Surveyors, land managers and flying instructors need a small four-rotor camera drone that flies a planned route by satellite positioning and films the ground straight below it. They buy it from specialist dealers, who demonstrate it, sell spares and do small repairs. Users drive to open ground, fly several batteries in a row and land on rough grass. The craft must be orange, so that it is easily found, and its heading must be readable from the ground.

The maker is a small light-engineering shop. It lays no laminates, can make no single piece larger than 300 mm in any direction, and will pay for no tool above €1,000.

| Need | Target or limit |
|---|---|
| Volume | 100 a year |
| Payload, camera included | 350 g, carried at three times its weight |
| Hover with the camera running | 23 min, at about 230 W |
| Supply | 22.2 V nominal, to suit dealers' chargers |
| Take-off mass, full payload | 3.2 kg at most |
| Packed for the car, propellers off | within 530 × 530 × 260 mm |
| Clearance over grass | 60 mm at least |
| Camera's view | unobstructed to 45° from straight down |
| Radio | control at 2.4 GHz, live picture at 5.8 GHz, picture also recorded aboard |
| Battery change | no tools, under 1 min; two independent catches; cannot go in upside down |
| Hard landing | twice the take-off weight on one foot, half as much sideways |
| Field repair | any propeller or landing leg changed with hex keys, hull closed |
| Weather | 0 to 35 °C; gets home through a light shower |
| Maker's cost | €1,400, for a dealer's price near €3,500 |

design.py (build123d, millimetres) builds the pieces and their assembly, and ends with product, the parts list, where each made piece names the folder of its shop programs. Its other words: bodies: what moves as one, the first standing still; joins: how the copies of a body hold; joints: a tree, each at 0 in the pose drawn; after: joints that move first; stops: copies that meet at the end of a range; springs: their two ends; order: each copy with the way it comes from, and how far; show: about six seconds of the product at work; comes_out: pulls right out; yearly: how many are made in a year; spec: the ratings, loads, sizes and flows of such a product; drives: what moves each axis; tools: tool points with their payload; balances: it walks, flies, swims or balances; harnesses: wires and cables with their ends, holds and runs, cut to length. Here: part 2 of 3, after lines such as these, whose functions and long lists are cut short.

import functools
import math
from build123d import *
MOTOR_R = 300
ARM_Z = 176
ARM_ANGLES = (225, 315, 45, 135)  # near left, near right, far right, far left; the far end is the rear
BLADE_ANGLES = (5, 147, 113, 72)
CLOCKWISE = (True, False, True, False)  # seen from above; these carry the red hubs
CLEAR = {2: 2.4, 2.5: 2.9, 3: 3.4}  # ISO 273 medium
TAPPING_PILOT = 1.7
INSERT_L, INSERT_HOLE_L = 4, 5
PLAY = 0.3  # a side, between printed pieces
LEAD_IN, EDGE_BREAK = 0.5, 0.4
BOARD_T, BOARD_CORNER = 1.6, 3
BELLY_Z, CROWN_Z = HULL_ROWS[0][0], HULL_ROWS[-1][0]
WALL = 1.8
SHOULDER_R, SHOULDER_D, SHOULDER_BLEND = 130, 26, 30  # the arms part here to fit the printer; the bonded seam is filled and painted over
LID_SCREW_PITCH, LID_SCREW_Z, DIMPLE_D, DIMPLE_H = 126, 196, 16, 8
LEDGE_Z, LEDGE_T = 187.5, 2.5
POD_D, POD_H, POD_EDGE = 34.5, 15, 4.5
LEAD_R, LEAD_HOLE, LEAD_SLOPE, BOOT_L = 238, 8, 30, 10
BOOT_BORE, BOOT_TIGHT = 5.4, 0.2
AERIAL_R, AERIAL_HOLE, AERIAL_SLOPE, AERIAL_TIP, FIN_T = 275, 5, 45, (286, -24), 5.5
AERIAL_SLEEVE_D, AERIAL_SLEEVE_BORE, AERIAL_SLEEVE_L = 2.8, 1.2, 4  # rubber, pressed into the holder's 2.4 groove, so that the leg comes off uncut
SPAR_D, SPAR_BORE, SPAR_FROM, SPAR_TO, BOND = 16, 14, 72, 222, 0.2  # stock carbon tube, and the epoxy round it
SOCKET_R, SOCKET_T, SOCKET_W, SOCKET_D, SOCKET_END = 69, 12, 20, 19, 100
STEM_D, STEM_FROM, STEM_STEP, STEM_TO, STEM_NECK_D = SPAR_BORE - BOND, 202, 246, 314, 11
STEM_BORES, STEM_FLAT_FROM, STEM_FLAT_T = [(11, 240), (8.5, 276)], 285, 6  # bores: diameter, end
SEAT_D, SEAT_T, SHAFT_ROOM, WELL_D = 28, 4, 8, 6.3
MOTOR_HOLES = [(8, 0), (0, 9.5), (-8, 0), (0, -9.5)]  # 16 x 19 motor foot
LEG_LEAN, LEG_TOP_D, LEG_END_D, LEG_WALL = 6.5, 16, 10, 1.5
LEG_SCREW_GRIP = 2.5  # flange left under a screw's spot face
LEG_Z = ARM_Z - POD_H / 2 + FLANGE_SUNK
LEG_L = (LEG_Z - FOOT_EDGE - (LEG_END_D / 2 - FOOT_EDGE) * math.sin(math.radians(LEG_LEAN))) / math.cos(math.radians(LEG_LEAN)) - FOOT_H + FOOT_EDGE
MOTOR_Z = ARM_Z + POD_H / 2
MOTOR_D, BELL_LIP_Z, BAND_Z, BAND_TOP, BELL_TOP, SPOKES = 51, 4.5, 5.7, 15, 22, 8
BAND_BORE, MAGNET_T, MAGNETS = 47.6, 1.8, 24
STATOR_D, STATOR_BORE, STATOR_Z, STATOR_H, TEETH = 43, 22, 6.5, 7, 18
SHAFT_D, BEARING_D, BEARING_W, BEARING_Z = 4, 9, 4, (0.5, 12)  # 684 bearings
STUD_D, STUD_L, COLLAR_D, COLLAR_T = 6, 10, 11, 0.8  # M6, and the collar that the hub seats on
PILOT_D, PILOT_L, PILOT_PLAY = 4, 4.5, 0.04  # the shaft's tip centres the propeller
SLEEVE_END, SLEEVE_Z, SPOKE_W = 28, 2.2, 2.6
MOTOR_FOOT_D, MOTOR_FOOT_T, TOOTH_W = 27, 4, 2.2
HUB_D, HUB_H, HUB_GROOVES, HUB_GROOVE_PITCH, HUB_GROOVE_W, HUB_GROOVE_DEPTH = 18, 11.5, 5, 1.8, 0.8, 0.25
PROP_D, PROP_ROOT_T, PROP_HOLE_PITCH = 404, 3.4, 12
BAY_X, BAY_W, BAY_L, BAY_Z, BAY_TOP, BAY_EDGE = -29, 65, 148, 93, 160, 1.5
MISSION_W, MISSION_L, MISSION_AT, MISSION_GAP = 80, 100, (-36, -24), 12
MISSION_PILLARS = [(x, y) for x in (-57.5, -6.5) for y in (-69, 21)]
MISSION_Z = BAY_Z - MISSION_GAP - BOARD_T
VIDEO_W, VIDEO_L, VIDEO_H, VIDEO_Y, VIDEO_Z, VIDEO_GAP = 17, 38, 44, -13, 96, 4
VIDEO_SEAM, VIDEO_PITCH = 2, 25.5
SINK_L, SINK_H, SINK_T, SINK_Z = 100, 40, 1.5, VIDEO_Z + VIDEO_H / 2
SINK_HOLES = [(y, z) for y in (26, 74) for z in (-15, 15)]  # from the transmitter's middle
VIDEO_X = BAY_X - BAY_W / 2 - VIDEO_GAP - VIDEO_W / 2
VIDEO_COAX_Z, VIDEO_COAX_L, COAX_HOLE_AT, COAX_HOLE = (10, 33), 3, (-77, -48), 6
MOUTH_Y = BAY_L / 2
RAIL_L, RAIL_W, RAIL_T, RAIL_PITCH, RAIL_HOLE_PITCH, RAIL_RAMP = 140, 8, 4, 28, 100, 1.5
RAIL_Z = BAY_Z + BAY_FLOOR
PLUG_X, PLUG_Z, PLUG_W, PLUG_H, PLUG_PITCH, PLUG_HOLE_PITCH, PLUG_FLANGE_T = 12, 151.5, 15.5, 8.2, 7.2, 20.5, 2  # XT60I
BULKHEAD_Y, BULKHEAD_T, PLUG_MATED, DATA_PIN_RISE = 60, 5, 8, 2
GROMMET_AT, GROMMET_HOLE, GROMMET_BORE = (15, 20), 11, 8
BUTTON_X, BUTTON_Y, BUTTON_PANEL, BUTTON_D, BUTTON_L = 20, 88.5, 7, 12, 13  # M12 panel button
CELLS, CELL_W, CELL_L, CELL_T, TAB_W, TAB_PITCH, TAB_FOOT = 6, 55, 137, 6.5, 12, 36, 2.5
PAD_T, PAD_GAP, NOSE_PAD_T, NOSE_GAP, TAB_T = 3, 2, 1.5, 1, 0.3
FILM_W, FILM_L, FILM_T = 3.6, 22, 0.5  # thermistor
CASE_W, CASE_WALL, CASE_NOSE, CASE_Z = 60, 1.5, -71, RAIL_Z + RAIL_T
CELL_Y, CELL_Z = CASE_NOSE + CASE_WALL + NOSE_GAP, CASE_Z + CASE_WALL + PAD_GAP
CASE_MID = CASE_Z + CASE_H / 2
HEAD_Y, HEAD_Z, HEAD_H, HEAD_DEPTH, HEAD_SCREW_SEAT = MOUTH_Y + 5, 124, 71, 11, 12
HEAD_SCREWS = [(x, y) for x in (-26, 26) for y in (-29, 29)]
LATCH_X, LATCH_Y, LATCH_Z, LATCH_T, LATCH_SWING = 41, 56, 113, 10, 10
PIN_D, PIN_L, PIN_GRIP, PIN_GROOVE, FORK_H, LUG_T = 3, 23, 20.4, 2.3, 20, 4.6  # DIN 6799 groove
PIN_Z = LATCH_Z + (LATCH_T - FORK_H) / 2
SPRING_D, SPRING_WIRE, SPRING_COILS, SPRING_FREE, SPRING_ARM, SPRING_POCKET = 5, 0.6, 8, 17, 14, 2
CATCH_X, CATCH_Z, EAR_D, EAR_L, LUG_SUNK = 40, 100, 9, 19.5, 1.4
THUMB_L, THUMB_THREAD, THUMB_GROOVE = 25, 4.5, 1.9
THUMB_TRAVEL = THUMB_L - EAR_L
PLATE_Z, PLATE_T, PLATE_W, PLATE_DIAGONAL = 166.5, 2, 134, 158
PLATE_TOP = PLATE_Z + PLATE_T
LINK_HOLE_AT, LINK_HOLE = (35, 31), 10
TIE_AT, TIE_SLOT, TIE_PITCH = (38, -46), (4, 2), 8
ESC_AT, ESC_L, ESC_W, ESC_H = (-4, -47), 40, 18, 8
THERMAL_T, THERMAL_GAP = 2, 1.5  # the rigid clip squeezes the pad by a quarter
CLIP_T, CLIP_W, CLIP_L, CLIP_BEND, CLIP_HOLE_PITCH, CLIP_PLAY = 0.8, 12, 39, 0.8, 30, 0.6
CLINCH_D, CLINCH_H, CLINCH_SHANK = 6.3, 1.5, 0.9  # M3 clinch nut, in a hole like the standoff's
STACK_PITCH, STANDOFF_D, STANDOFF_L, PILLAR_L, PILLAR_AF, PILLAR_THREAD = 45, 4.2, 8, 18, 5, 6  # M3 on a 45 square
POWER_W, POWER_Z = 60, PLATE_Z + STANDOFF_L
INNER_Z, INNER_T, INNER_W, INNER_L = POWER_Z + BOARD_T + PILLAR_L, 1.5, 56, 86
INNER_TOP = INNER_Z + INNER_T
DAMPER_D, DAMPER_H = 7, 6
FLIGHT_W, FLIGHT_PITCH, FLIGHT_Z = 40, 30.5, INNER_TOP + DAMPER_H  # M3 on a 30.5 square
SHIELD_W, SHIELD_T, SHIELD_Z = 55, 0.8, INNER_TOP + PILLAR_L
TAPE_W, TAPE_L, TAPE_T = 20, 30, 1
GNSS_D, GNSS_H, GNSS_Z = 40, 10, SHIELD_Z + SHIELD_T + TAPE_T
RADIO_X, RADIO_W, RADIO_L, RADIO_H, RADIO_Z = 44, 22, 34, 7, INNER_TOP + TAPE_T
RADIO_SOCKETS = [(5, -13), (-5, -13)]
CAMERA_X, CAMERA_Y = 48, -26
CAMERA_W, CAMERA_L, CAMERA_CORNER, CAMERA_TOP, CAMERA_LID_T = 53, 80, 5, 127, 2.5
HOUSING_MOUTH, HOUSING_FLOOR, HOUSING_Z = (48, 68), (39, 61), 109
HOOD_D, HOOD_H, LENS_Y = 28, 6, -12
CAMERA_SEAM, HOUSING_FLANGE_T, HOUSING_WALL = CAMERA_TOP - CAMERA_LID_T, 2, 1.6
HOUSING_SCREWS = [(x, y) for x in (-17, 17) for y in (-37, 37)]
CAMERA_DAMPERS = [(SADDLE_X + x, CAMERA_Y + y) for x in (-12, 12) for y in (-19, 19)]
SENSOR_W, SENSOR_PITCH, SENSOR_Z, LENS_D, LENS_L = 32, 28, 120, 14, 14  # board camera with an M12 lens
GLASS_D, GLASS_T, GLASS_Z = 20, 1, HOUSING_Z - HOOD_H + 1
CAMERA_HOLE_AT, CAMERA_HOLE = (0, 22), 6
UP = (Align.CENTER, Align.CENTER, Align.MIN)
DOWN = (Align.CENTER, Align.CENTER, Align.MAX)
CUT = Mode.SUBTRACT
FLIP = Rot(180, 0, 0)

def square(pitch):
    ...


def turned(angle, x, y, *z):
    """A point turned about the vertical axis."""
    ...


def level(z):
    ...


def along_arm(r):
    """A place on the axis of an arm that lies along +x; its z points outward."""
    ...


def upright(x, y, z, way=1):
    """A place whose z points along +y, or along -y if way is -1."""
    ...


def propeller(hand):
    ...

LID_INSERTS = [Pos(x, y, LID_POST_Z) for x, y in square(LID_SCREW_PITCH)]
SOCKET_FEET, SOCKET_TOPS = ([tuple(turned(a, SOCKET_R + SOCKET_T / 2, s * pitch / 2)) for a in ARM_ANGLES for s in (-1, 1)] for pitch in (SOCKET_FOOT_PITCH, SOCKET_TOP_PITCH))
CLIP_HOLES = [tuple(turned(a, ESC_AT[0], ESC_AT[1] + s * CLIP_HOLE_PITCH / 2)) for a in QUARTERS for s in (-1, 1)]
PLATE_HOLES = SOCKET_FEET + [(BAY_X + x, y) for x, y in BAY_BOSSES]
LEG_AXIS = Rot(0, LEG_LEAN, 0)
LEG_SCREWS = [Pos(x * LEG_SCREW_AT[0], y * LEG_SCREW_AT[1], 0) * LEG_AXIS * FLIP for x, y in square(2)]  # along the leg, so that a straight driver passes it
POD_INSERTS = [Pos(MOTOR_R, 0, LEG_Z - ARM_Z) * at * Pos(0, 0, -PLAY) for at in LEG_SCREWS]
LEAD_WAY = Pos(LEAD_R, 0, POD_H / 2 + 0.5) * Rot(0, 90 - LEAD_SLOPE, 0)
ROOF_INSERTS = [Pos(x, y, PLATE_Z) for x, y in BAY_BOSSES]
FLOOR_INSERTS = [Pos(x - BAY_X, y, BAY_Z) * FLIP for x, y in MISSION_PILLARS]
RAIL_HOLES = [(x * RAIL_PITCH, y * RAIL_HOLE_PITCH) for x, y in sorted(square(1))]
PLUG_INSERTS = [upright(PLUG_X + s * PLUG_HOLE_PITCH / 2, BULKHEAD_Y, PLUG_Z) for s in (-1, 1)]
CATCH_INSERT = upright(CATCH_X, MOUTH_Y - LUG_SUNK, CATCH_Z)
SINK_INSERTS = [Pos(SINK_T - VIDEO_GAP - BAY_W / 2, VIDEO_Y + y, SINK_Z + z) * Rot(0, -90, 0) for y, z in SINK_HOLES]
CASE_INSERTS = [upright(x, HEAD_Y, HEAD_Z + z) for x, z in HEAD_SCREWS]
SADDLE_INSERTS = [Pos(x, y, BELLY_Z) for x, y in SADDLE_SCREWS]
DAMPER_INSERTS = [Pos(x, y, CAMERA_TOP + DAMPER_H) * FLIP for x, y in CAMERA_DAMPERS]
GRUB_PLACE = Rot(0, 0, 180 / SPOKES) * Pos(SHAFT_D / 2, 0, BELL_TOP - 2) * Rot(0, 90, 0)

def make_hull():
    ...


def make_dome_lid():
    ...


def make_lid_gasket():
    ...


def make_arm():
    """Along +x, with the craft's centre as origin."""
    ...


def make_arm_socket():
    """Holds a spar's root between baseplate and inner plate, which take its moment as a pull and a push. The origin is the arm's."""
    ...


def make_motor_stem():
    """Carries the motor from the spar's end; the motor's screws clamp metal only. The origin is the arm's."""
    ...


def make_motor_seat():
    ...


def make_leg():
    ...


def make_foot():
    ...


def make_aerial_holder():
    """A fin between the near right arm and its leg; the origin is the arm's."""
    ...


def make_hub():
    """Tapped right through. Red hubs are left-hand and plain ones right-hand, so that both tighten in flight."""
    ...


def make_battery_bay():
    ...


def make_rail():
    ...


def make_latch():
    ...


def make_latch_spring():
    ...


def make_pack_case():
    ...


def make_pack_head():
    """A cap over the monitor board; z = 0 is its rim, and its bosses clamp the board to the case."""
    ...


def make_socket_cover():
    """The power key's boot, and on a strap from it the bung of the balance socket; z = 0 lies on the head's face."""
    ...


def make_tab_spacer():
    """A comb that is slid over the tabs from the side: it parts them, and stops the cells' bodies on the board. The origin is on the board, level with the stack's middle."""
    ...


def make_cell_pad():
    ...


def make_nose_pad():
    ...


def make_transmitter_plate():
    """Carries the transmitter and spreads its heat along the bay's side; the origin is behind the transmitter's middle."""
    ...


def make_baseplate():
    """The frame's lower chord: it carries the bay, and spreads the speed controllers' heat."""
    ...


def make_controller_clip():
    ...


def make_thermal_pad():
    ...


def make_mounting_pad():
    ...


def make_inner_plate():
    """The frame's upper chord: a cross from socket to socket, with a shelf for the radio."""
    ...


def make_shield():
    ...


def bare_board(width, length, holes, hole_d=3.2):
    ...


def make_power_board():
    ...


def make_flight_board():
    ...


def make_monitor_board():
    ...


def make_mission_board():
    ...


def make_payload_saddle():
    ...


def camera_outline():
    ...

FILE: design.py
def make_camera_lid():
    with BuildPart() as p:
        extrude(level(CAMERA_SEAM) * camera_outline(), amount=CAMERA_LID_T)
        with BuildSketch(level(CAMERA_SEAM)):  # a lip locates the housing
            RectangleRounded(*(v - 2 * (HOUSING_WALL + PLAY) for v in HOUSING_MOUTH), 2)
            RectangleRounded(*(v - 2 * (HOUSING_WALL + PLAY + 1.2) for v in HOUSING_MOUTH), 1, mode=CUT)
        extrude(amount=-1.5)
        with Locations(*[(x, y, CAMERA_TOP) for x, y in HOUSING_SCREWS]):
            Cylinder(2.6, 2.2, align=UP)
            Hole(TAPPING_PILOT / 2, 10)
        with Locations(*[(x - CAMERA_X, y - CAMERA_Y, CAMERA_TOP) for x, y in CAMERA_DAMPERS]):
            Hole(CLEAR[3] / 2, 10)
    return p.part


def make_camera_housing():
    neck = CAMERA_SEAM - HOUSING_FLANGE_T
    with BuildPart() as p:
        for z, size in ((HOUSING_Z, HOUSING_FLOOR), (neck, HOUSING_MOUTH)):
            with BuildSketch(level(z)):
                RectangleRounded(*size, 3.5)
        loft()
        extrude(level(neck) * camera_outline(), amount=HOUSING_FLANGE_T)
        with Locations((0, LENS_Y, HOUSING_Z)):
            Cone(HOOD_D / 2 - 1, HOOD_D / 2 + 1, HOOD_H, align=DOWN)
        # Room, window seat and the camera's posts
        for z, size in ((HOUSING_Z + HOUSING_WALL, HOUSING_FLOOR), (neck, HOUSING_MOUTH), (CAMERA_SEAM, HOUSING_MOUTH)):
            with BuildSketch(level(z)):
                RectangleRounded(*(v - 2 * HOUSING_WALL for v in size), 2)
        loft(ruled=True, mode=CUT)
        with Locations((0, LENS_Y, GLASS_Z)):
            Cylinder(GLASS_D / 2 + PLAY, 2 * HOOD_H, align=UP, mode=CUT)
            Hole(GLASS_D / 2 - 2, HOOD_H)
        with Locations(*[(x, LENS_Y + y, SENSOR_Z) for x, y in square(SENSOR_PITCH)]):
            Cylinder(2.5, SENSOR_Z - HOUSING_Z - 1, align=DOWN)
            Hole(TAPPING_PILOT / 2, 6.5)
        with Locations(*[(x, y, CAMERA_SEAM) for x, y in HOUSING_SCREWS]):
            Hole(CLEAR[2] / 2, HOUSING_FLANGE_T)
        with Locations((*CAMERA_HOLE_AT, HOUSING_Z)):
            Hole(CAMERA_HOLE / 2, 2 * HOUSING_WALL)
    return p.part


# The bought motor, part by part; z = 0 is its foot

def ring(outside, bore, z, height):
    with BuildPart() as p:
        with BuildSketch(level(z)):
            Circle(outside / 2)
            Circle(bore / 2, mode=CUT)
        extrude(amount=height)
    return p.part


def make_motor_base():
    top = BEARING_Z[1] + BEARING_W
    with BuildPart() as p:
        Cylinder(MOTOR_FOOT_D / 2, MOTOR_FOOT_T, align=UP)
        with PolarLocations(MOTOR_FOOT_D / 2 + 1, 4, 45):
            Cylinder(5, MOTOR_FOOT_T, align=UP, mode=CUT)
        with Locations(*MOTOR_HOLES):
            Hole(1.5)
        Cylinder(BEARING_D / 2 + 1.5, top, align=UP)
        with Locations((0, 0, STATOR_Z)):
            Cylinder(STATOR_BORE / 2, STATOR_H, align=UP)
        Hole(BEARING_D / 2 - 0.7)
        Cylinder(BEARING_D / 2, BEARING_Z[0] + BEARING_W, align=UP, mode=CUT)
        with Locations((0, 0, top)):
            Cylinder(BEARING_D / 2, BEARING_W, align=DOWN, mode=CUT)
    return p.part


def make_motor_stator():
    with BuildPart() as p:
        with BuildSketch(level(STATOR_Z)):
            Circle(STATOR_D / 2)
            Circle(STATOR_D / 2 - 1, mode=CUT)
            with PolarLocations(STATOR_D / 2, TEETH, 180 / TEETH):
                Rectangle(4, 1.8, mode=CUT)
            with PolarLocations(STATOR_D / 2 - 0.5, TEETH):
                Rectangle(9, TOOTH_W, align=(Align.MAX, Align.CENTER))
            Circle(STATOR_BORE / 2 + 2)
            Circle(STATOR_BORE / 2, mode=CUT)
        extrude(amount=STATOR_H)
    return p.part


def make_motor_windings():
    start = STATOR_BORE / 2 + 2.6
    with BuildPart() as coil:
        with BuildSketch(Plane.YZ.offset(start)):
            with Locations((0, STATOR_Z + STATOR_H / 2)):
                SlotOverall(STATOR_H + 3.4, TOOTH_W + 2.4, rotation=90)
                Rectangle(TOOTH_W, STATOR_H, mode=CUT)
        extrude(amount=6.5)
    with BuildPart() as p:
        add(ring(2 * start + 3, 2 * start + 1, STATOR_Z - 1.2, 0.8))
        with PolarLocations(0, TEETH):
            add(coil.part)
    return p.part


def make_motor_lead_sleeve():
    with BuildPart() as p:
        with BuildSketch(Plane.YZ.offset(-SLEEVE_END)):
            with Locations((0, SLEEVE_Z)):
                SlotOverall(8, 3)
        extrude(amount=SLEEVE_END - 12)
        Cylinder(MOTOR_FOOT_D / 2, MOTOR_FOOT_T, align=UP, mode=CUT)
    return p.part


def make_motor_bell():
    rim, hub, nose = MOTOR_D / 2, HUB_D / 2 - 0.5, BEARING_Z[1] + BEARING_W
    with BuildPart() as p:
        with BuildSketch(Plane.XZ):
            Polygon((SHAFT_D / 2, nose), (2.8, nose), (2.8, nose + 1.5), (hub, nose + 1.5), (hub + 1, nose + 2.6), (rim - 2.5, BAND_TOP + 0.4),
                    (rim - 2.5, BAND_TOP), (rim, BAND_TOP), (rim, BAND_TOP + 1.2), (rim - 0.8, BAND_TOP + 2), (rim - 2.5, BAND_TOP + 2),
                    (hub, BELL_TOP - 1.5), (hub, BELL_TOP), (SHAFT_D / 2, BELL_TOP), align=None)
        revolve(axis=Axis.Z)
        with BuildSketch(level(BAND_TOP)) as vents:
            Circle(rim - 3)
            Circle(hub + 1.5, mode=CUT)
            with PolarLocations(0, SPOKES):
                Rectangle(rim, SPOKE_W, align=(Align.MIN, Align.CENTER), mode=CUT)
            fillet(vents.vertices(), 1.5)
        extrude(amount=BELL_TOP, mode=CUT)
        with Locations((0, 0, BELL_TOP)):
            Cylinder(COLLAR_D / 2, COLLAR_T, align=DOWN, mode=CUT)
        with Locations(GRUB_PLACE):
            Cylinder(1, hub, align=UP, mode=CUT)
    return p.part


def make_motor_magnets():
    with BuildPart() as p:
        with BuildSketch(level(BAND_Z)):
            Circle(BAND_BORE / 2)
            Circle(BAND_BORE / 2 - MAGNET_T, mode=CUT)
        extrude(amount=STATOR_Z + STATOR_H - BAND_Z)
        with Locations((0, 0, STATOR_Z)):
            with PolarLocations(BAND_BORE / 2, MAGNETS):
                Box(3 * MAGNET_T, 1.2, STATOR_H, align=UP, mode=CUT)
    return p.part


def make_motor_shaft():
    with BuildPart() as p:
        with Locations((0, 0, BELL_TOP)):
            Cylinder(STUD_D / 2, STUD_L, align=UP)
            chamfer(p.edges().sort_by(Axis.Z)[-1], LEAD_IN)
            Cylinder((PILOT_D - PILOT_PLAY) / 2, STUD_L + PILOT_L, align=UP)
            chamfer(p.edges().sort_by(Axis.Z)[-1], LEAD_IN)
            Cylinder(COLLAR_D / 2, COLLAR_T, align=DOWN)
            Cylinder(SHAFT_D / 2, BELL_TOP + 1.2, align=DOWN)
        add(ring(SHAFT_D + 1, 3.2, BEARING_Z[0] - 0.65, 0.65), mode=CUT)  # DIN 6799 groove
    return p.part


def make_motor_clip():
    with BuildPart() as p:
        add(ring(7, 3.2, BEARING_Z[0] - 0.65, 0.6))
        Box(5, 2.7, 4, align=(Align.MIN, Align.CENTER, Align.CENTER), mode=CUT)
    return p.part


def make_motor_grub_screw():
    with BuildPart() as p:
        with Locations(GRUB_PLACE):
            Cylinder(1, 4, align=UP)
    return p.part


# Other bought units

def make_speed_controller():
    with BuildPart() as p:
        Box(ESC_L, ESC_W, ESC_H, align=UP)
        fillet(p.edges().filter_by(Axis.X), 1.2)
        with Locations((0, 0, ESC_H)):
            with GridLocations(0, 2.6, 1, 5):
                Box(ESC_L - 14, 1.2, 1.2, align=DOWN, mode=CUT)
    return p.part


def make_gnss_module():
    with BuildPart() as p:
        Cylinder(GNSS_D / 2, GNSS_H, align=UP)
        fillet(p.edges().sort_by(Axis.Z)[-1], 3)
        Box(GNSS_D / 2 + 1, 12, 6, align=(Align.MAX, Align.CENTER, Align.MIN))
    return p.part


def make_radio():
    with BuildPart() as p:
        Box(RADIO_W, RADIO_L, RADIO_H - 1, align=UP)
        fillet(p.edges().filter_by(Axis.Z), 1.5)
        Box(RADIO_W - 4, RADIO_L - 16, RADIO_H, align=UP)
        with Locations(*RADIO_SOCKETS):
            Cylinder(1, RADIO_H, align=UP)
    return p.part


def make_video_transmitter():
    with BuildPart() as p:
        Box(VIDEO_W, VIDEO_L, VIDEO_H, align=UP)
        chamfer(p.edges().filter_by(Axis.Y), 1.5)
        fillet(p.faces().filter_by(Axis.Y).edges(), 0.6)
        with BuildSketch(Plane.YZ.offset(VIDEO_SEAM)):  # seam of the case's halves
            with Locations((0, VIDEO_H / 2)):
                Rectangle(VIDEO_L + 1, VIDEO_H + 1)
                Rectangle(VIDEO_L - 0.8, VIDEO_H - 0.8, mode=CUT)
        extrude(amount=0.2, both=True, mode=CUT)
        with Locations(*[upright(VIDEO_SEAM, -VIDEO_L / 2, z, -1) for z in VIDEO_COAX_Z]):
            Cylinder(2.2, VIDEO_COAX_L, align=UP)
        with BuildSketch(Plane(upright(VIDEO_SEAM, -VIDEO_L / 2, VIDEO_H / 2, -1))):
            SlotOverall(8.4, 2.6, rotation=90)  # USB-C
        extrude(amount=-6, mode=CUT)
        with Locations((-VIDEO_W / 2, 0, VIDEO_H / 2)):
            with GridLocations(0, 4, 1, 7):
                Box(2, 1.6, VIDEO_H - 10, mode=CUT)
        with Locations((-3, VIDEO_L / 2, VIDEO_H - 14)):  # microSD slot
            Box(1.2, 8, 11.5, mode=CUT)
        with Locations(*[Pos(VIDEO_W / 2, y, VIDEO_H / 2 + z) * Rot(0, 90, 0) for y, z in square(VIDEO_PITCH)]):
            Hole(1.25, INSERT_HOLE_L)
    return p.part


def make_camera():
    with BuildPart() as p:
        add(bare_board(SENSOR_W, SENSOR_W, square(SENSOR_PITCH), CLEAR[2]))
        Box(LENS_D + 3, LENS_D + 3, 4, align=DOWN)
        Cylinder(LENS_D / 2, LENS_L, align=DOWN)
        with Locations((0, 0, -LENS_L)):
            Cone(5.5, 3, 1, align=UP, mode=CUT)
        with Locations((0, SENSOR_W / 2, 0)):
            Box(11, 5, 4.4, align=(Align.CENTER, Align.MAX, Align.MAX))
    return p.part


def make_window():
    with BuildPart() as p:
        Cylinder(GLASS_D / 2, GLASS_T, align=UP)
    return p.part


def make_cell():
    """From its closed end along +y; the bent ends of the tabs lie on the monitor board."""
    reach = HEAD_Y - CELL_Y
    with BuildPart() as p:
        Box(CELL_W, CELL_L, CELL_T, align=(Align.CENTER, Align.MIN, Align.MIN))
        fillet(p.edges().filter_by(Axis.Y), 1.5)
        with Locations(*[(s * TAB_PITCH / 2, reach, (CELL_T - TAB_FOOT) / 2) for s in (-1, 1)]):
            Box(TAB_W, reach - CELL_L, TAB_T, align=(Align.CENTER, Align.MAX, Align.MIN))
            Box(TAB_W, TAB_T, TAB_FOOT, align=(Align.CENTER, Align.MAX, Align.MIN))
    return p.part


def make_cell_thermistor():
    with BuildPart() as p:
        Box(FILM_W, FILM_L, FILM_T, align=(Align.CENTER, Align.MAX, Align.MIN))
    return p.part


def make_pack_socket():
    """XT60I socket, standing on the board at z = 0."""
    with BuildPart() as p:
        Box(PLUG_W, PLUG_H, PLUG_MATED, align=UP)
        Box(PLUG_W - 2.2, PLUG_H - 2.2, 2 * PLUG_MATED - 0.5, align=UP)
        chamfer(p.edges().group_by(Axis.Z)[-1], LEAD_IN)
        with Locations(*[(s * PLUG_PITCH / 2, 0, PLUG_MATED) for s in (-1, 1)]):
            Cylinder(1.75, PLUG_MATED, align=UP, mode=CUT)
        with Locations((0, DATA_PIN_RISE, PLUG_MATED)):
            Cylinder(0.5, PLUG_MATED, align=UP, mode=CUT)
    return p.part


def make_bay_plug():
    """XT60I panel plug; its flange lies on z = 0, and oversize holes let it be set in line with the pack."""
    length = HEAD_Y - PLUG_MATED - BULKHEAD_Y - PLAY
    with BuildPart() as p:
        with BuildSketch():
            SlotCenterToCenter(PLUG_HOLE_PITCH, PLUG_H)
            with GridLocations(PLUG_HOLE_PITCH, 0, 2, 1):
                Circle(1.6, mode=CUT)
        extrude(amount=PLUG_FLANGE_T)
        Box(PLUG_W, PLUG_H, length, align=UP)
        with Locations((0, 0, length)):
            Box(PLUG_W - 2, PLUG_H - 2, PLUG_MATED, align=DOWN, mode=CUT)
        with GridLocations(PLUG_PITCH, 0, 2, 1):
            Cylinder(1.75, length - 1, align=UP)
            Cylinder(2.2, BULKHEAD_T + 1, align=DOWN)
        with Locations((0, -DATA_PIN_RISE, length - 1)):
            Cylinder(0.5, length + BULKHEAD_T, align=DOWN)
    return p.part


def make_arming_button():
    with BuildPart() as p:
        Cylinder(BUTTON_D / 2 + 1, 1.5, align=UP)
        chamfer(p.edges().sort_by(Axis.Z)[-1], 0.8)
        Cylinder(4.2, 2.2, align=UP)
        Cylinder(BUTTON_D / 2, BUTTON_L, align=DOWN)
    return p.part


def make_grommet():
    with BuildPart() as p:
        add(ring(GROMMET_HOLE + 2.4, GROMMET_BORE, -1.5, WALL + 3))
        fillet(p.edges().filter_by(GeomType.CIRCLE), 0.6)
        add(ring(2 * GROMMET_HOLE, GROMMET_HOLE, 0, WALL), mode=CUT)
    return p.part


def make_lead_boot():
    with BuildPart() as p:
        add(ring(LEAD_HOLE + BOOT_TIGHT, BOOT_BORE, -BOOT_L / 2, BOOT_L))
        fillet(p.edges().filter_by(GeomType.CIRCLE), 0.6)
    return p.part


def make_damper():
    with BuildPart() as p:
        Cylinder(DAMPER_D / 2, DAMPER_H, align=UP)
        Cylinder(1.5, INSERT_L, align=DOWN)
        with Locations((0, 0, DAMPER_H)):
            Hole(1.5, INSERT_L)
    return p.part


# Standard parts

def screw(d, length, button=False):
    """ISO 4762 cap screw, or ISO 7380 button head."""
    head_d, head_h, key = {2.5: (4.7, 1.4, 1.5), 3: (5.7, 1.65, 2)}[d] if button else {2.5: (4.5, 2.5, 2), 3: (5.5, 3, 2.5)}[d]
    with BuildPart() as p:
        Cylinder(head_d / 2, head_h, align=UP)
        fillet(p.edges().sort_by(Axis.Z)[-1], head_h - 0.25 if button else d / 10)
        Cylinder(d / 2, length, align=DOWN)
        chamfer(p.edges().sort_by(Axis.Z)[0], 0.12 * d)
        with BuildSketch(level(head_h)):
            RegularPolygon(key / 2, 6, major_radius=False)
        extrude(amount=-0.55 * head_h, mode=CUT)
    return p.part


def make_tapping_screw():
    with BuildPart() as p:
        Cylinder(2.1, 1.8, align=UP)
        fillet(p.edges().sort_by(Axis.Z)[-1], 0.8)
        Cylinder(1.1, 4.7, align=DOWN)
        with Locations((0, 0, -4.7)):
            Cone(0.2, 1.1, 1.8, align=DOWN)
        with Locations(Pos(0, 0, 1.8), Pos(0, 0, 1.8) * Rot(0, 0, 90)):
            Box(2.2, 0.5, 1, align=DOWN, mode=CUT)
    return p.part


def make_thumb_screw():
    with BuildPart() as p:
        Cylinder(3, 5, align=UP)
        with Locations((0, 0, 5)):
            Cylinder(6, 2.5, align=UP)
        chamfer(p.edges().sort_by(Axis.Z)[-1], 0.4)
        Cylinder(1.5, THUMB_L, align=DOWN)
        chamfer(p.edges().sort_by(Axis.Z)[0], 0.4)
        add(ring(4, THUMB_GROOVE, THUMB_THREAD - THUMB_L, 0.55), mode=CUT)
    return p.part


def nut(d, across, height):
    with BuildPart() as p:
        with BuildSketch():
            RegularPolygon(across / 2, 6, major_radius=False)
            Circle(d / 2, mode=CUT)
        extrude(amount=height)
    return p.part


def pillar(length, stud):
    """Hexagon spacer, M3 stud below and M3 hole above."""
    with BuildPart() as p:
        with BuildSketch():
            RegularPolygon(PILLAR_AF / 2, 6, major_radius=False)
        extrude(amount=length)
        Cylinder(1.5, stud, align=DOWN)
        with Locations((0, 0, length)):
            Hole(1.5, PILLAR_THREAD)
    return p.part


def make_latch_pin():
    with BuildPart() as p:
        Cylinder(PIN_D / 2, PIN_L, align=UP)
        chamfer(p.edges().sort_by(Axis.Z)[-1], LEAD_IN)
        Cylinder(PIN_D / 2 + 1, 1, align=DOWN)
        add(ring(PIN_D + 1, PIN_GROOVE, PIN_GRIP, 0.65), mode=CUT)
    return p.part


def e_clip(groove):
    """DIN 6799."""
    outside, thickness, gap = {1.9: (4.5, 0.5, 1.61), 2.3: (6, 0.6, 1.94)}[groove]
    with BuildPart() as p:
        add(ring(outside, groove, 0, thickness))
        Box(5, gap, 4, align=(Align.MIN, Align.CENTER, Align.CENTER), mode=CUT)
    return p.part


def make_clinch_nut():
    with BuildPart() as p:
        Cylinder(CLINCH_D / 2, CLINCH_H, align=UP)
        Cylinder(STANDOFF_D / 2, CLINCH_SHANK, align=DOWN)
        Hole(1.5)
    return p.part


# Places of the copies
ARMS = [Rot(0, 0, a) * Pos(0, 0, ARM_Z) for a in ARM_ANGLES]
LEGS = [arm * Pos(MOTOR_R, 0, LEG_Z - ARM_Z) for arm in ARMS]
AERIAL_GRIP = ARMS[1] * Location(Plane((AERIAL_R + 4.5, 0, -14), x_dir=(0, 1, 0), z_dir=(0.55, 0, -0.84)))
MOTORS = [arm * Pos(MOTOR_R, 0, POD_H / 2) for arm in ARMS]
ROTORS = [Pos(*turned(a, MOTOR_R, 0, MOTOR_Z)) * Rot(0, 0, b) for a, b in zip(ARM_ANGLES, BLADE_ANGLES)]
CW_ROTORS = [r for r, cw in zip(ROTORS, CLOCKWISE) if cw]
CCW_ROTORS = [r for r, cw in zip(ROTORS, CLOCKWISE) if not cw]
ESC_ANGLES = [a + 45 for a in ARM_ANGLES]
ESCS = [Rot(0, 0, a) * Pos(*ESC_AT, PLATE_TOP) for a in ESC_ANGLES]
BAY = Pos(BAY_X, 0, 0)
HEAD = upright(BAY_X, HEAD_Y, HEAD_Z, -1)
CAMERA = Pos(CAMERA_X, CAMERA_Y, 0)
BUTTON = upright(BUTTON_X, BUTTON_Y, ARM_Z)
SINK = Location(Plane((VIDEO_X + VIDEO_W / 2, VIDEO_Y, SINK_Z), x_dir=(0, 1, 0), z_dir=(1, 0, 0)))
THUMB = BAY * upright(CATCH_X, MOUTH_Y + EAR_L, CATCH_Z)
SPRING_FOOT = (BAY_X + BAY_W / 2, LATCH_Y - SPRING_ARM, LATCH_Z + LATCH_T / 2)

if __name__ == "__main__":
    arm, socket, seat, leg, foot, hub = make_arm(), make_arm_socket(), make_motor_seat(), make_leg(), make_foot(), make_hub()
    spar, stem, boot, tab_spacer = ring(SPAR_D, SPAR_BORE, 0, SPAR_TO - SPAR_FROM), make_motor_stem(), make_lead_boot(), make_tab_spacer()
    rail, clip, thermal_pad, mounting_pad, cell_pad = make_rail(), make_controller_clip(), make_thermal_pad(), make_mounting_pad(), make_cell_pad()
    base, stator, windings, sleeve = make_motor_base(), make_motor_stator(), make_motor_windings(), make_motor_lead_sleeve()
    bell, magnets, shaft, shaft_clip, grub = make_motor_bell(), make_motor_magnets(), make_motor_shaft(), make_motor_clip(), make_motor_grub_screw()
    band, lip = ring(MOTOR_D - 0.4, BAND_BORE, BAND_Z, BAND_TOP - BAND_Z), ring(MOTOR_D, BAND_BORE - 2, BELL_LIP_Z, BAND_Z - BELL_LIP_Z)
    outer_ring, inner_ring = ring(BEARING_D, 5.8, 0, BEARING_W), ring(5.6, SHAFT_D, 0, BEARING_W)
    cw_propeller, ccw_propeller = propeller(-1), propeller(1)
    controller, cell, damper, tapping_screw = make_speed_controller(), make_cell(), make_damper(), make_tapping_screw()
    insert3, insert25, standoff = ring(4, 3, -INSERT_L, INSERT_L), ring(3.5, 2.5, -INSERT_L, INSERT_L), ring(STANDOFF_D, 3, 0, STANDOFF_L)
    button3x5, button3x6, button3x8, button3x14 = (screw(3, length, True) for length in (5, 6, 8, 14))
    button25x5, button25x6 = (screw(2.5, length, True) for length in (5, 6))
    cap3x8, cap25x8, cap25x16, clinch_nut = screw(3, 8), screw(2.5, 8), screw(2.5, 16), make_clinch_nut()
    nut3, stack_pillar, mission_pillar = nut(3, 5.5, 2.4), pillar(PILLAR_L, PILLAR_THREAD), pillar(MISSION_GAP, INSERT_L)
    assembly = Compound(children=[
        make_hull(),  # Hull-1
        make_dome_lid(),  # Dome lid-1
        Pos(0, 0, LEDGE_Z) * make_lid_gasket(),  # Lid gasket-1
        *[at * insert25 for at in LID_INSERTS],  # Lid insert

        *[Pos(x, y, LID_SCREW_Z) * cap25x8 for x, y in square(LID_SCREW_PITCH)],  # Lid screw
        *[at * socket for at in ARMS],  # Arm socket
        Pos(*GROMMET_AT, BELLY_Z) * make_grommet(),  # Grommet-1
        BUTTON * make_arming_button(),  # Arming button-1
        BUTTON * Pos(0, 0, -BUTTON_PANEL - 2) * nut(BUTTON_D, 13.8, 2),  # Button nut-1

        *[at * arm for at in ARMS[:2]],  # Arm
        *[at * arm for at in ARMS[2:]],  # White arm
        *[at * along_arm(SPAR_FROM) * spar for at in ARMS],  # Spar
        *[at * stem for at in ARMS],  # Motor stem
        *[at * LEAD_WAY * boot for at in ARMS],  # Lead boot
        *[a * at * insert25 for a in ARMS for at in POD_INSERTS],  # Pod insert
        *[at * Pos(0, 0, -SEAT_T) * seat for at in MOTORS],  # Motor seat
        *[at * Pos(x, y, -SEAT_T) * FLIP * button3x8 for at in MOTORS for x, y in MOTOR_HOLES[1::2]],  # Motor screw
        *[at * Pos(x, y, -SEAT_T - STEM_FLAT_T) * FLIP * button3x14 for at in MOTORS for x, y in MOTOR_HOLES[::2]],  # Stem screw
        *[at * leg for at in LEGS],  # Leg
        *[a * at * Pos(0, 0, LEG_SCREW_GRIP) * cap25x8 for a in LEGS for at in LEG_SCREWS],  # Leg screw
        *[at * LEG_AXIS * Pos(0, 0, -LEG_L) * foot for at in LEGS],  # Foot
        ARMS[1] * make_aerial_holder(),  # Aerial holder-1
        AERIAL_GRIP * ring(AERIAL_SLEEVE_D, AERIAL_SLEEVE_BORE, -AERIAL_SLEEVE_L / 2, AERIAL_SLEEVE_L),  # Aerial sleeve-1

        *[at * base for at in MOTORS],  # Motor base
        *[at * stator for at in MOTORS],  # Motor stator
        *[at * windings for at in MOTORS],  # Motor windings
        *[at * sleeve for at in MOTORS],  # Motor lead sleeve
        *[at * Pos(0, 0, z) * outer_ring for at in MOTORS for z in BEARING_Z],  # Motor bearing outer ring
        *[at * Pos(0, 0, z) * inner_ring for at in ROTORS for z in BEARING_Z],  # Motor bearing inner ring
        *[at * bell for at in ROTORS],  # Motor bell
        *[at * band for at in ROTORS],  # Motor flux ring
        *[at * lip for at in ROTORS],  # Motor bell lip
        *[at * magnets for at in ROTORS],  # Motor magnets
        *[at * shaft for at in CW_ROTORS],  # Motor shaft left-hand
        *[at * shaft for at in CCW_ROTORS],  # Motor shaft right-hand
        *[at * shaft_clip for at in ROTORS],  # Motor circlip
        *[at * grub for at in ROTORS],  # Motor grub screw
        *[at * Pos(0, 0, BELL_TOP) * hub for at in CW_ROTORS],  # Red hub
        *[at * Pos(0, 0, BELL_TOP) * hub for at in CCW_ROTORS],  # Plain hub
        *[at * Pos(0, 0, BELL_TOP + HUB_H) * cw_propeller for at in CW_ROTORS],  # Clockwise propeller
        *[at * Pos(0, 0, BELL_TOP + HUB_H) * ccw_propeller for at in CCW_ROTORS],  # Anticlockwise propeller
        *[at * Pos(s * PROP_HOLE_PITCH / 2, 0, BELL_TOP + HUB_H + PROP_ROOT_T) * cap3x8 for at in ROTORS for s in (-1, 1)],  # Propeller screw

        BAY * make_battery_bay(),  # Battery bay-1
        *[BAY * at * insert3 for at in ROOF_INSERTS],  # Roof insert
        *[BAY * at * insert3 for at in FLOOR_INSERTS],  # Floor insert
        *[BAY * at * insert25 for at in PLUG_INSERTS],  # Bulkhead insert
        BAY * CATCH_INSERT * insert3,  # Lug insert-1
        *[BAY * at * insert25 for at in SINK_INSERTS],  # Wall insert
        *[BAY * Pos(s * RAIL_PITCH / 2, 0, RAIL_Z) * Rot(0, 0, 90) * rail for s in (-1, 1)],  # Rail
        *[BAY * Pos(x, y, CASE_Z) * insert3 for x, y in RAIL_HOLES],  # Rail insert
        *[BAY * Pos(x, y, BAY_Z) * FLIP * button3x6 for x, y in RAIL_HOLES],  # Rail screw
        BAY * upright(PLUG_X, BULKHEAD_Y, PLUG_Z) * make_bay_plug(),  # Bay plug-1
        *[BAY * at * Pos(0, 0, PLUG_FLANGE_T) * button25x6 for at in PLUG_INSERTS],  # Bulkhead screw
        BAY * Pos(LATCH_X, LATCH_Y, LATCH_Z) * make_latch(),  # Latch-1
        BAY * Pos(LATCH_X, LATCH_Y, PIN_Z) * make_latch_pin(),  # Latch pin-1
        BAY * Pos(LATCH_X, LATCH_Y, PIN_Z + PIN_GRIP) * Rot(0, 0, 180) * e_clip(PIN_GROOVE),  # Pin clip-1
        Pos(*SPRING_FOOT) * Rot(0, 90, 0) * make_latch_spring(),  # Latch spring-1
        THUMB * make_thumb_screw(),  # Thumb screw-1
        THUMB * Pos(0, 0, THUMB_THREAD - THUMB_L) * Rot(0, 0, 180) * e_clip(THUMB_GROOVE),  # Screw clip-1

        BAY * make_pack_case(),  # Pack case-1
        *[BAY * at * insert25 for at in CASE_INSERTS],  # Case insert
        *[BAY * Pos(0, CELL_Y, CELL_Z + k * CELL_T) * cell for k in range(CELLS)],  # Cell
        *[BAY * Pos(0, CELL_Y + CELL_L / 2, z) * cell_pad for z in (CELL_Z - PAD_T, CELL_Z + CELLS * CELL_T)],  # Cell pad
        BAY * upright(0, CELL_Y, CASE_MID, -1) * make_nose_pad(),  # Nose pad-1
        *[BAY * Pos(0, HEAD_Y, CASE_MID) * Rot(0, a, 0) * tab_spacer for a in (0, 180)],  # Tab spacer
        BAY * Pos(0, HEAD_Y, CELL_Z + CELLS * CELL_T) * make_cell_thermistor(),  # Cell thermistor-1
        HEAD * Pos(0, 0, -BOARD_T) * make_monitor_board(),  # Monitor board-1
        HEAD * Pos(PLUG_X, PLUG_Z - HEAD_Z, 0) * make_pack_socket(),  # Pack socket-1
        HEAD * make_pack_head(),  # Pack head-1
        HEAD * Pos(0, 0, -HEAD_DEPTH) * make_socket_cover(),  # Socket cover-1
        *[HEAD * Pos(x, y, -HEAD_SCREW_SEAT) * FLIP * cap25x16 for x, y in HEAD_SCREWS],  # Pack screw

        Pos(0, 0, PLATE_Z) * make_baseplate(),  # Baseplate-1
        *[Pos(x, y, PLATE_TOP) * button3x6 for x, y in PLATE_HOLES],  # Baseplate screw
        *[Pos(x, y, PLATE_Z) * standoff for x, y in square(STACK_PITCH)],  # Standoff
        *[Pos(x, y, PLATE_Z) * FLIP * clinch_nut for x, y in CLIP_HOLES],  # Clinch nut
        *[at * thermal_pad for at in ESCS],  # Thermal pad
        *[at * Pos(0, 0, THERMAL_GAP) * controller for at in ESCS],  # Speed controller
        *[at * Rot(0, 0, 90) * clip for at in ESCS],  # Controller clip
        *[Pos(x, y, PLATE_TOP + CLIP_T) * button3x5 for x, y in CLIP_HOLES],  # Clip screw
        Pos(0, 0, POWER_Z) * make_power_board(),  # Power board-1
        *[Pos(x, y, POWER_Z + BOARD_T) * stack_pillar for x, y in square(STACK_PITCH)],  # Stack pillar
        Pos(0, 0, INNER_Z) * make_inner_plate(),  # Inner plate-1
        *[Pos(x, y, INNER_TOP) * button3x6 for x, y in SOCKET_TOPS],  # Frame screw
        *[Pos(x, y, INNER_TOP) * damper for x, y in square(FLIGHT_PITCH)],  # Flight damper
        *[Pos(x, y, INNER_Z) * FLIP * nut3 for x, y in square(FLIGHT_PITCH)],  # Damper nut
        Pos(0, 0, FLIGHT_Z) * make_flight_board(),  # Flight board-1
        *[Pos(x, y, FLIGHT_Z + BOARD_T) * button3x5 for x, y in square(FLIGHT_PITCH)],  # Flight screw
        *[Pos(x, y, INNER_TOP) * stack_pillar for x, y in square(STACK_PITCH)],  # Shield post
        Pos(0, 0, SHIELD_Z) * make_shield(),  # Shield-1
        *[Pos(x, y, SHIELD_Z + SHIELD_T) * button3x6 for x, y in square(STACK_PITCH)],  # Shield screw
        *[Pos(x, 0, z - TAPE_T) * mounting_pad for x, z in ((RADIO_X, RADIO_Z), (0, GNSS_Z))],  # Mounting pad
        Pos(RADIO_X, 0, RADIO_Z) * make_radio(),  # Radio-1
        Pos(0, 0, GNSS_Z) * make_gnss_module(),  # GNSS module-1

        Pos(*MISSION_AT, MISSION_Z) * make_mission_board(),  # Mission board-1
        *[Pos(x, y, BAY_Z) * FLIP * mission_pillar for x, y in MISSION_PILLARS],  # Mission pillar
        *[Pos(x, y, MISSION_Z) * FLIP * button3x6 for x, y in MISSION_PILLARS],  # Mission screw
        SINK * make_transmitter_plate(),  # Transmitter plate-1
        *[SINK * Pos(x, y, SINK_T) * button25x5 for x, y in square(VIDEO_PITCH)],  # Transmitter screw
        *[SINK * Pos(x, y, 0) * FLIP * button25x5 for x, y in SINK_HOLES],  # Wall screw
        Pos(VIDEO_X, VIDEO_Y, VIDEO_Z) * make_video_transmitter(),  # Video transmitter-1

        make_payload_saddle(),  # Payload saddle-1
        *[at * insert3 for at in SADDLE_INSERTS],  # Saddle insert
        *[at * Pos(0, 0, WALL) * button3x6 for at in SADDLE_INSERTS],  # Saddle screw
        *[at * insert3 for at in DAMPER_INSERTS],  # Damper insert
        *[at * damper for at in DAMPER_INSERTS],  # Payload damper
        CAMERA * make_camera_lid(),  # Camera lid-1
        *[Pos(x, y, CAMERA_SEAM) * FLIP * button3x6 for x, y in CAMERA_DAMPERS],  # Damper screw
        CAMERA * make_camera_housing(),  # Camera housing-1
        *[CAMERA * Pos(x, y, CAMERA_SEAM - HOUSING_FLANGE_T) * FLIP * tapping_screw for x, y in HOUSING_SCREWS],  # Housing screw
        CAMERA * Pos(0, LENS_Y, GLASS_Z) * make_window(),  # Window-1
        CAMERA * Pos(0, LENS_Y, SENSOR_Z) * make_camera(),  # Camera-1
        *[CAMERA * Pos(x, LENS_Y + y, SENSOR_Z + BOARD_T) * tapping_screw for x, y in square(SENSOR_PITCH)],  # Camera screw
    ])


def copies(name, count, group=1):
    """The names of count copies; group n takes the n-th such run."""
    return [f"{name}-{(group - 1) * count + k + 1}" for k in range(count)]


def arm_copy(n):
    """Arms 3 and 4 are the rear ones; they are white, to show the heading."""
    return f"Arm-{n}" if n < 3 else f"White arm-{n - 2}"


def handed(n):
    """Shaft, hub and propeller of rotor n."""
    names = ("Motor shaft left-hand", "Red hub", "Clockwise propeller") if CLOCKWISE[n - 1] else ("Motor shaft right-hand", "Plain hub", "Anticlockwise propeller")
    return [f"{name}-{(n + 1) // 2}" for name in names]


def motor_fixed(n):
    return [f"Motor {part}-{n}" for part in ("base", "stator", "windings", "lead sleeve")] + copies("Motor bearing outer ring", 2, n)


def motor_turning(n):
    return [f"Motor {part}-{n}" for part in ("bell", "flux ring", "bell lip", "magnets", "circlip", "grub screw")] + copies("Motor bearing inner ring", 2, n) + handed(n)[:1]


def made(name, material, finish):
    return {name: {"folder": name.lower().replace(" ", "_"), "material": material, "finish": finish}}


def unit(name, material, finish, grams, *threads):
    return {"bought": name, "material": material, "finish": finish, "grams": grams, "threads": list(threads)}


def thread(male, d, pitch, start, end, at=(0, 0), **more):
    return {"male": male, "d": d, "pitch": pitch, "from": [*at, start], "to": [*at, end], **more}


def put(names, way, travel=30):
    return {"put": [names] if isinstance(names, str) else names, "from": list(way), "travel": travel}


def group(name, first, *steps):
    return {"group": name, "steps": [{"put": [first]}, *steps]}


ABOVE, BELOW, FAR, NEAR, RIGHT, LEFT = (0, 0, 1), (0, 0, -1), (0, 1, 0), (0, -1, 0), (1, 0, 0), (-1, 0, 0)
NUMBERS = (1, 2, 3, 4)
THUMB_TURN = 360 * THUMB_TRAVEL / 0.5
ORANGE, WHITE, BLACK, ALUMINIUM, SHEET, STEEL = "#ff921e paint", "#f4f4f0 paint", "#1d1f22 plastic", "aluminium 6061-T6", "aluminium 5052-H32", "steel C45"
MOTOR = "brushless outrunner motor 4307, 400 rpm/V, 22.2 V 350 W, with a handed M6 shaft"
DAMPER = unit("silicone bobbin mount 7 x 6, M3 stud and M3 hole", "silicone", "black rubber", 0.6, thread(True, 3, 0.5, 0, -INSERT_L), thread(False, 3, 0.5, DAMPER_H, DAMPER_H - INSERT_L))


def spacer(material, finish, grams, length, stud):
    return unit(f"{material.split()[0]} hexagon spacer M3 x {length}, male-female", material, finish, grams, thread(True, 3, 0.5, 0, -stud), thread(False, 3, 0.5, length, length - PILLAR_THREAD))


def arm_steps(n):
    """Spar and stem are bonded into the arm, and the arm into the hull, in a jig that holds the motor seats level and the sockets square."""
    angle = ARM_ANGLES[n - 1]
    inward, outward = turned(angle, *LEFT), turned(angle, *RIGHT)
    return [
        {"put": [f"Arm socket-{n}"], "path": [turned(angle, -22, 0, 0), [0, 0, 60]]},
        group(f"spar {n}", f"Spar-{n}", put(f"Motor stem-{n}", outward)),
        group(f"arm {n}", arm_copy(n), put(copies("Pod insert", 4, n), down_leg(n)), put(f"@spar {n}", inward, STEM_TO - SPAR_FROM), put(f"Motor seat-{n}", ABOVE)),
        put(f"@arm {n}", outward, 80)]


def down_leg(n):
    lean = math.radians(LEG_LEAN)
    return turned(ARM_ANGLES[n - 1], -math.sin(lean), 0, -math.cos(lean))


def up_lead(n):
    slope = math.radians(LEAD_SLOPE)
    return turned(ARM_ANGLES[n - 1], math.cos(slope), 0, math.sin(slope))


def motor_steps(n):
    return [put(f"Lead boot-{n}", up_lead(n)), put(motor_fixed(n) + motor_turning(n), ABOVE), put(copies("Motor screw", 2, n) + copies("Stem screw", 2, n), BELOW),
            put(f"Leg-{n}", BELOW), put(copies("Leg screw", 4, n), down_leg(n)), put(f"Foot-{n}", down_leg(n))]


def propeller_steps(n):
    _, hub_copy, propeller_copy = handed(n)
    return [put(hub_copy, ABOVE), put(propeller_copy, ABOVE, 40), put(copies("Propeller screw", 2, n), ABOVE)]


# 22.2 V: six cells > 50 A fuse and MOSFET switch on the monitor board > XT60I > shunts on the power board; 10 A in hover, 15 A in fast flight, 48 A for seconds.
#   The pack goes in dead. Its key wakes the monitor, which precharges the craft and then closes the switch; the key opens it again, whatever the flight board does.
#   The monitor stops an overcharge and a short circuit. A weak or hot cell in flight it only reports, by the plug's third pin: cutting would drop the craft. The flight board then lands it under power.
#   The charger balances the cells through the covered socket, each of whose taps has a fuse.
#   Speed controllers 1 to 4 hang on J2 to J5, each behind a 15 A fuse. Each measures its motor's current and holds it to 15 A, which takes 12 A from a spent pack.
#   Each reaches its motor (sensorless) by three leads, whose bullets are pushed one by one through the boot and down the spar's straight bore.
#   The motors brake with 0.2 N m at most, a seventh of what would loosen a hub.
# 5 V, 2 A, from the power board's J6: flight board (J1), and through it receiver (J2), radio (J3) and, on 3.3 V, the arming button with its lamp (J4).
# 12 V, fused at 1 A, from the power board's J7: mission board (J1), and through it camera (J2) and, only while the craft is armed, video transmitter (J3).
# The arming button only allows arming: the rotors are started and stopped by radio, and the controllers stop when their signal ends.

def in_arm(angle, *points):
    return [turned(angle, r, 0, ARM_Z + z) for r, z in points]


def board_end(board, ref, **more):
    return {"board": f"{board} board-1", "ref": ref, **more}


def unit_end(copy, by, at, out, row, **more):
    return {"on": copy, "by": by, "at": at, "out": out, "row": row, **more}


def pin_to_pin(*nets, size="AWG28 silicone", amps=0.3):
    """Wires between like pins of ends a and b."""
    signal = iter(("yellow", "green", "blue", "white", "orange", "violet", "grey", "brown", "pink"))
    colours = ["black" if net == "GND" else "red" if net.endswith(("V", "V3")) else next(signal) for net in nets]
    return [[net, f"a.{k}", f"b.{k}", f"{size} {colour}", amps if colour in ("black", "red") else 0.01] for k, (net, colour) in enumerate(zip(nets, colours), 1)]


def motor_harness(n):
    angle, side = ARM_ANGLES[n - 1], ESC_ANGLES[n - 1]
    return {"name": f"Motor {n}", "after": "Baseplate screw-1",
            "ends": {"a": unit_end(f"Motor lead sleeve-{n}", "lead", turned(angle, MOTOR_R - SLEEVE_END, 0, MOTOR_Z + SLEEVE_Z), turned(angle, *LEFT), turned(angle, *FAR), pitch=2.4),
                     "b": unit_end(f"Speed controller-{n}", "bullet", turned(side, ESC_AT[0] + ESC_L / 2, ESC_AT[1], ESC_Z), turned(side, *RIGHT), turned(side, *FAR), pitch=5.5)},
            "holds": {"boot": {"by": f"Lead boot-{n}", "at": list((ARMS[n - 1] * LEAD_WAY).position), "along": up_lead(n)},
                      "tie": {"tie": "Baseplate-1", "at": turned(side, *TIE_AT, PLATE_TOP + 4.5), "along": turned(side, *RIGHT)}},
            "runs": [{"via": ["a", 36, *in_arm(angle, (252, 11.5)), "boot", 190, *in_arm(angle, (SPAR_TO, 1), (SHOULDER_R, 0), (SPAR_FROM, -2)), "tie", 8.5, "b"], "cover": "braid"}],
            "wires": [[phase, f"a.{k}", f"b.{k}", "AWG18 silicone black", 9] for k, phase in enumerate("UVW", 1)]}


def controller_harness(n):
    side = ESC_ANGLES[n - 1]
    return {"name": f"Controller {n}", "after": "Stack pillar-1",
            "ends": {"a": unit_end(f"Speed controller-{n}", "lead", turned(side, ESC_AT[0] - ESC_L / 2, ESC_AT[1], ESC_Z), turned(side, *LEFT), turned(side, *NEAR), pitch=3.8),
                     "b": board_end("Power", f"J{n + 1}", out=ABOVE)},
            "runs": [["a", 65, turned(side, -36, -39, ESC_Z + 4), turned(side, -35, -24, ESC_Z + 13), turned(side, -30, -13, ESC_Z + 14), "b"]],
            "wires": [[f"ESC{n}", "a.1", "b.1", "AWG14 silicone red", 9], ["GND", "a.2", "b.2", "AWG14 silicone black", 9],
                      [f"M{n}", "a.3", "b.3", "AWG28 silicone white", 0.01], ["GND", "a.4", "b.4", "AWG28 silicone black", 0.01]]}


def aerial(name, after, end, tip, way, run, d, **holds):
    return {"name": name, "after": after, "ends": {"a": end, "b": {"by": "open", "at": tip, "out": way}}, "holds": holds, "runs": [["a", *run, "b"]],
            "cables": [{"kind": "coax", "d": d, "from": "a", "to": "b"}]}


def radio_socket(k):
    x, y = RADIO_SOCKETS[k]
    return unit_end("Radio-1", "U.FL", [RADIO_X + x, y, RADIO_Z + RADIO_H], ABOVE, RIGHT, exit=NEAR)


def video_socket(k):
    return unit_end("Video transmitter-1", "U.FL", [VIDEO_X + VIDEO_SEAM, VIDEO_Y - VIDEO_L / 2 - VIDEO_COAX_L, VIDEO_Z + VIDEO_COAX_Z[k]], NEAR, RIGHT, exit=[-0.8 + 0.4 * k, 0, 0.6 + 0.3 * k])


def plug_pin(x, z):
    return [BAY_X + PLUG_X + x, BULKHEAD_Y - BULKHEAD_T - 1, PLUG_Z + z]


def coax_seal(offset):
    return {"by": "glue", "on": "Hull-1", "at": [COAX_HOLE_AT[0] + offset, COAX_HOLE_AT[1], 158], "along": ABOVE}


ESC_Z = PLATE_TOP + THERMAL_GAP + ESC_H / 2
HARNESSES = [
    *[motor_harness(n) for n in NUMBERS],
    *[controller_harness(n) for n in NUMBERS],
    # Soldered to the power board on the bench; the slack on the bay's shelf lets the plug be soldered, or changed, outside the mouth
    {"name": "Battery lead", "after": "Power board-1",
     "ends": {"a": unit_end("Bay plug-1", "solder", plug_pin(0, 0), NEAR, RIGHT, pins={"1": plug_pin(-PLUG_PITCH / 2, 0), "2": plug_pin(PLUG_PITCH / 2, 0), "3": plug_pin(0, DATA_PIN_RISE)}),
              "b": board_end("Power", "J1", out=BELOW)},
     "runs": [["a", 115, [-24, 41, PLUG_Z], [-46, 30, PLUG_Z], [-46, 10, PLUG_Z], [-26, 4, PLUG_Z], "b"]],
     "wires": [["PACK", "a.1", "b.1", "AWG10 silicone red", 36], ["GND", "a.2", "b.2", "AWG10 silicone black", 36], ["PACK_DATA", "a.3", "b.3", "AWG28 silicone white", 0.01]]},
    {"name": "Flight link", "after": "Baseplate screw-1", "ends": {"a": board_end("Power", "J6"), "b": board_end("Flight", "J1", after="Shield post-1")},
     "runs": [["a", 45, [-7, -33, 188], [-3, -39, 196], "b"]],
     "wires": pin_to_pin("+5V", "GND", "VSENSE", "ISENSE", "M1", "M2", "M3", "M4", "LINK_TX", "LINK_RX", "PACK_DATA", amps=0.5)},
    {"name": "Receiver", "after": "GNSS module-1",
     "ends": {"a": board_end("Flight", "J2"), "b": unit_end("GNSS module-1", "JST GH 6", [-GNSS_D / 2 - 1, 0, GNSS_Z + 3], LEFT, FAR)},
     "runs": [["a", 31, [-35, 0, 210], "b"]], "wires": pin_to_pin("+5V", "GNSS_TX", "GNSS_RX", "SCL", "SDA", "GND")},
    {"name": "Radio", "after": "Shield post-1",
     "ends": {"a": board_end("Flight", "J3", keyed="label"), "b": unit_end("Radio-1", "JST GH 4", [RADIO_X, RADIO_L / 2, RADIO_Z + 3], FAR, RIGHT, keyed="label")},
     "runs": [["a", 50, [30, 8, 203], [31, 22, 200], [38, 28, 199], "b"]], "wires": pin_to_pin("+5V", "RADIO_TX", "RADIO_RX", "GND")},
    {"name": "Arming button", "after": "Shield post-1",
     "ends": {"a": board_end("Flight", "J4"), "b": unit_end("Arming button-1", "lead", [BUTTON_X, BUTTON_Y - BUTTON_L, ARM_Z], NEAR, RIGHT, pitch=2)},
     "runs": [["a", 70, [5, 42, 199], [16, 60, 184], "b"]], "wires": pin_to_pin("+3V3", "LAMP", "ARM", amps=0.01)},
    {"name": "Mission link", "after": "Baseplate screw-1", "ends": {"a": board_end("Power", "J7"), "b": board_end("Mission", "J1", after="Mission screw-1")},
     "holds": {"tape": {"by": "tape", "on": "Battery bay-1", "at": [BAY_X + BAY_W / 2 + 2.4, 16, 112], "along": BELOW, "after": "Mission screw-1"}},
     "runs": [{"via": ["a", 110, [16, 30, 185], [30, 34, 179], [*LINK_HOLE_AT, PLATE_Z], [27, 28, 153], [*GROMMET_AT, BELLY_Z], "tape", 37, "b"], "cover": "braid"}],
     "wires": pin_to_pin("+12V", "LINK_TX", "LINK_RX", "GND", size="AWG26 silicone", amps=0.75)},
    {"name": "Camera", "after": "Camera screw-1",
     "ends": {"a": unit_end("Camera-1", "JST GH 6", [CAMERA_X, CAMERA_Y + LENS_Y + SENSOR_W / 2, SENSOR_Z - 2.2], FAR, RIGHT),
              "b": board_end("Mission", "J2", after="Mission screw-1", fitted_in_place=True)},
     "holds": {"seal": {"by": "glue", "on": "Camera housing-1", "at": [CAMERA_X, CAMERA_Y + CAMERA_HOLE_AT[1], HOUSING_Z], "along": BELOW}},
     "runs": [{"via": ["a", 21, "seal", 65, [44, -8, 95], [25, -24, 88], "b"], "cover": "braid"}],
     "wires": pin_to_pin("CAM_12V", "GND", "CAM_TX", "CAM_RX", "VIDEO", "GND")},
    {"name": "Transmitter", "after": "Mission screw-1",
     "ends": {"a": board_end("Mission", "J3"), "b": unit_end("Video transmitter-1", "JST GH 5", [VIDEO_X, VIDEO_Y + VIDEO_L / 2, VIDEO_Z + 8], FAR, LEFT)},
     "runs": [{"via": ["a", 55, [-70, 39, 93], [-73, 26, 104], "b"], "cover": "braid"}], "wires": pin_to_pin("VTX_12V", "GND", "VTX_TX", "VIDEO", "GND", amps=0.5)},
    aerial("Right aerial", "@arm 2", {**radio_socket(0), "after": "Shield post-1"}, *in_arm(ARM_ANGLES[1], AERIAL_TIP), turned(ARM_ANGLES[1], -0.55, 0, 0.84),
           [275, [52, -26, 200], [50, -32, 189], *in_arm(ARM_ANGLES[1], (SOCKET_R - 4, 5), (SHOULDER_R, 4), (215, -4), (264, 0), (AERIAL_R, -POD_H / 2)), "sleeve", 12], 1.13,
           sleeve={"by": "Aerial sleeve-1", "after": "Aerial sleeve-1", "at": list(AERIAL_GRIP.position), "along": turned(ARM_ANGLES[1], 0.55, 0, -0.84)}),
    aerial("Left aerial", "Shield post-1", radio_socket(1), [-32, -84, ARM_Z], RIGHT, [100, [36, -40, 201], [26, -62, 184], [16, -80, ARM_Z], "tape", 32], 1.13,
           tape={"by": "tape", "on": "Hull-1", "at": [0, -85.5, ARM_Z], "along": LEFT}),
    aerial("Lower video aerial", "Wall screw-1", video_socket(0), [-79, 20, 178], NEAR, [60, [-85, -40, 128], "seal", 84, [-78, -38, 177]], 1.37, seal=coax_seal(-0.5)),
    aerial("Upper video aerial", "Wall screw-1", video_socket(1), [-73, 0, 181], NEAR, [33, [-77, -42, 145], "seal", 70, [-74, -38, 179]], 1.37, seal=coax_seal(1.5)),
]

product = {
    "name": "Orange quadcopter camera drone",
    "yearly": 100,
    "pieces": {
        **made("Hull", "PA12", ORANGE),
        **made("Dome lid", "PA12", ORANGE),
        **made("Arm", "PA12", ORANGE),
        **made("White arm", "PA12", WHITE),
        **made("Battery bay", "PA12", ORANGE),
        **made("Leg", "PA12", BLACK),
        **made("Aerial holder", "PA12", BLACK),
        **made("Pack case", "PA12", BLACK),
        **made("Pack head", "PA12", ORANGE),
        **made("Tab spacer", "PA12", "white plastic"),
        **made("Payload saddle", "PA12", BLACK),
        **made("Camera lid", "PA12", BLACK),
        **made("Camera housing", "PA12", BLACK),
        **made("Foot", "rubber EPDM", "black rubber"),
        **made("Socket cover", "rubber EPDM", "black rubber"),
        **made("Arm socket", ALUMINIUM, "aluminium"),
        **made("Motor stem", ALUMINIUM, "aluminium"),
        **made("Red hub", ALUMINIUM, "#c8141e anodised aluminium"),
        **made("Plain hub", ALUMINIUM, "aluminium"),
        **made("Motor seat", SHEET, "aluminium"),
        **made("Baseplate", SHEET, "aluminium"),
        **made("Controller clip", SHEET, "aluminium"),
        **made("Shield", SHEET, "aluminium"),
        **made("Inner plate", SHEET, "aluminium"),
        **made("Transmitter plate", SHEET, "#1d1f22 anodised aluminium"),
        **made("Rail", "acetal (POM)", "white plastic"),
        **made("Latch", "acetal (POM)", BLACK),
        **made("Latch spring", "stainless steel 304", "stainless steel"),
        **made("Lid gasket", "foam", "black rubber"),
        **made("Cell pad", "foam", "black rubber"),
        **made("Nose pad", "foam", "black rubber"),
        **made("Mounting pad", "foam", "grey rubber"),
        **made("Thermal pad", "silicone", "#7fa6c9 plastic"),
        **made("Power board", "FR4", "green plastic"),
        **made("Flight board", "FR4", "green plastic"),
        **made("Monitor board", "FR4", "green plastic"),
        **made("Mission board", "FR4", "black plastic"),
        "Motor base": unit(MOTOR, ALUMINIUM, "aluminium", 9, *(thread(False, 3, 0.5, 0, MOTOR_FOOT_T, at) for at in MOTOR_HOLES)),
        "Motor stator": unit(MOTOR, "electrical steel M270-35A", "steel", 20),
        "Motor windings": unit(MOTOR, "copper", "copper", 14),
        "Motor lead sleeve": unit(MOTOR, "PVC", "black plastic", 0.5),
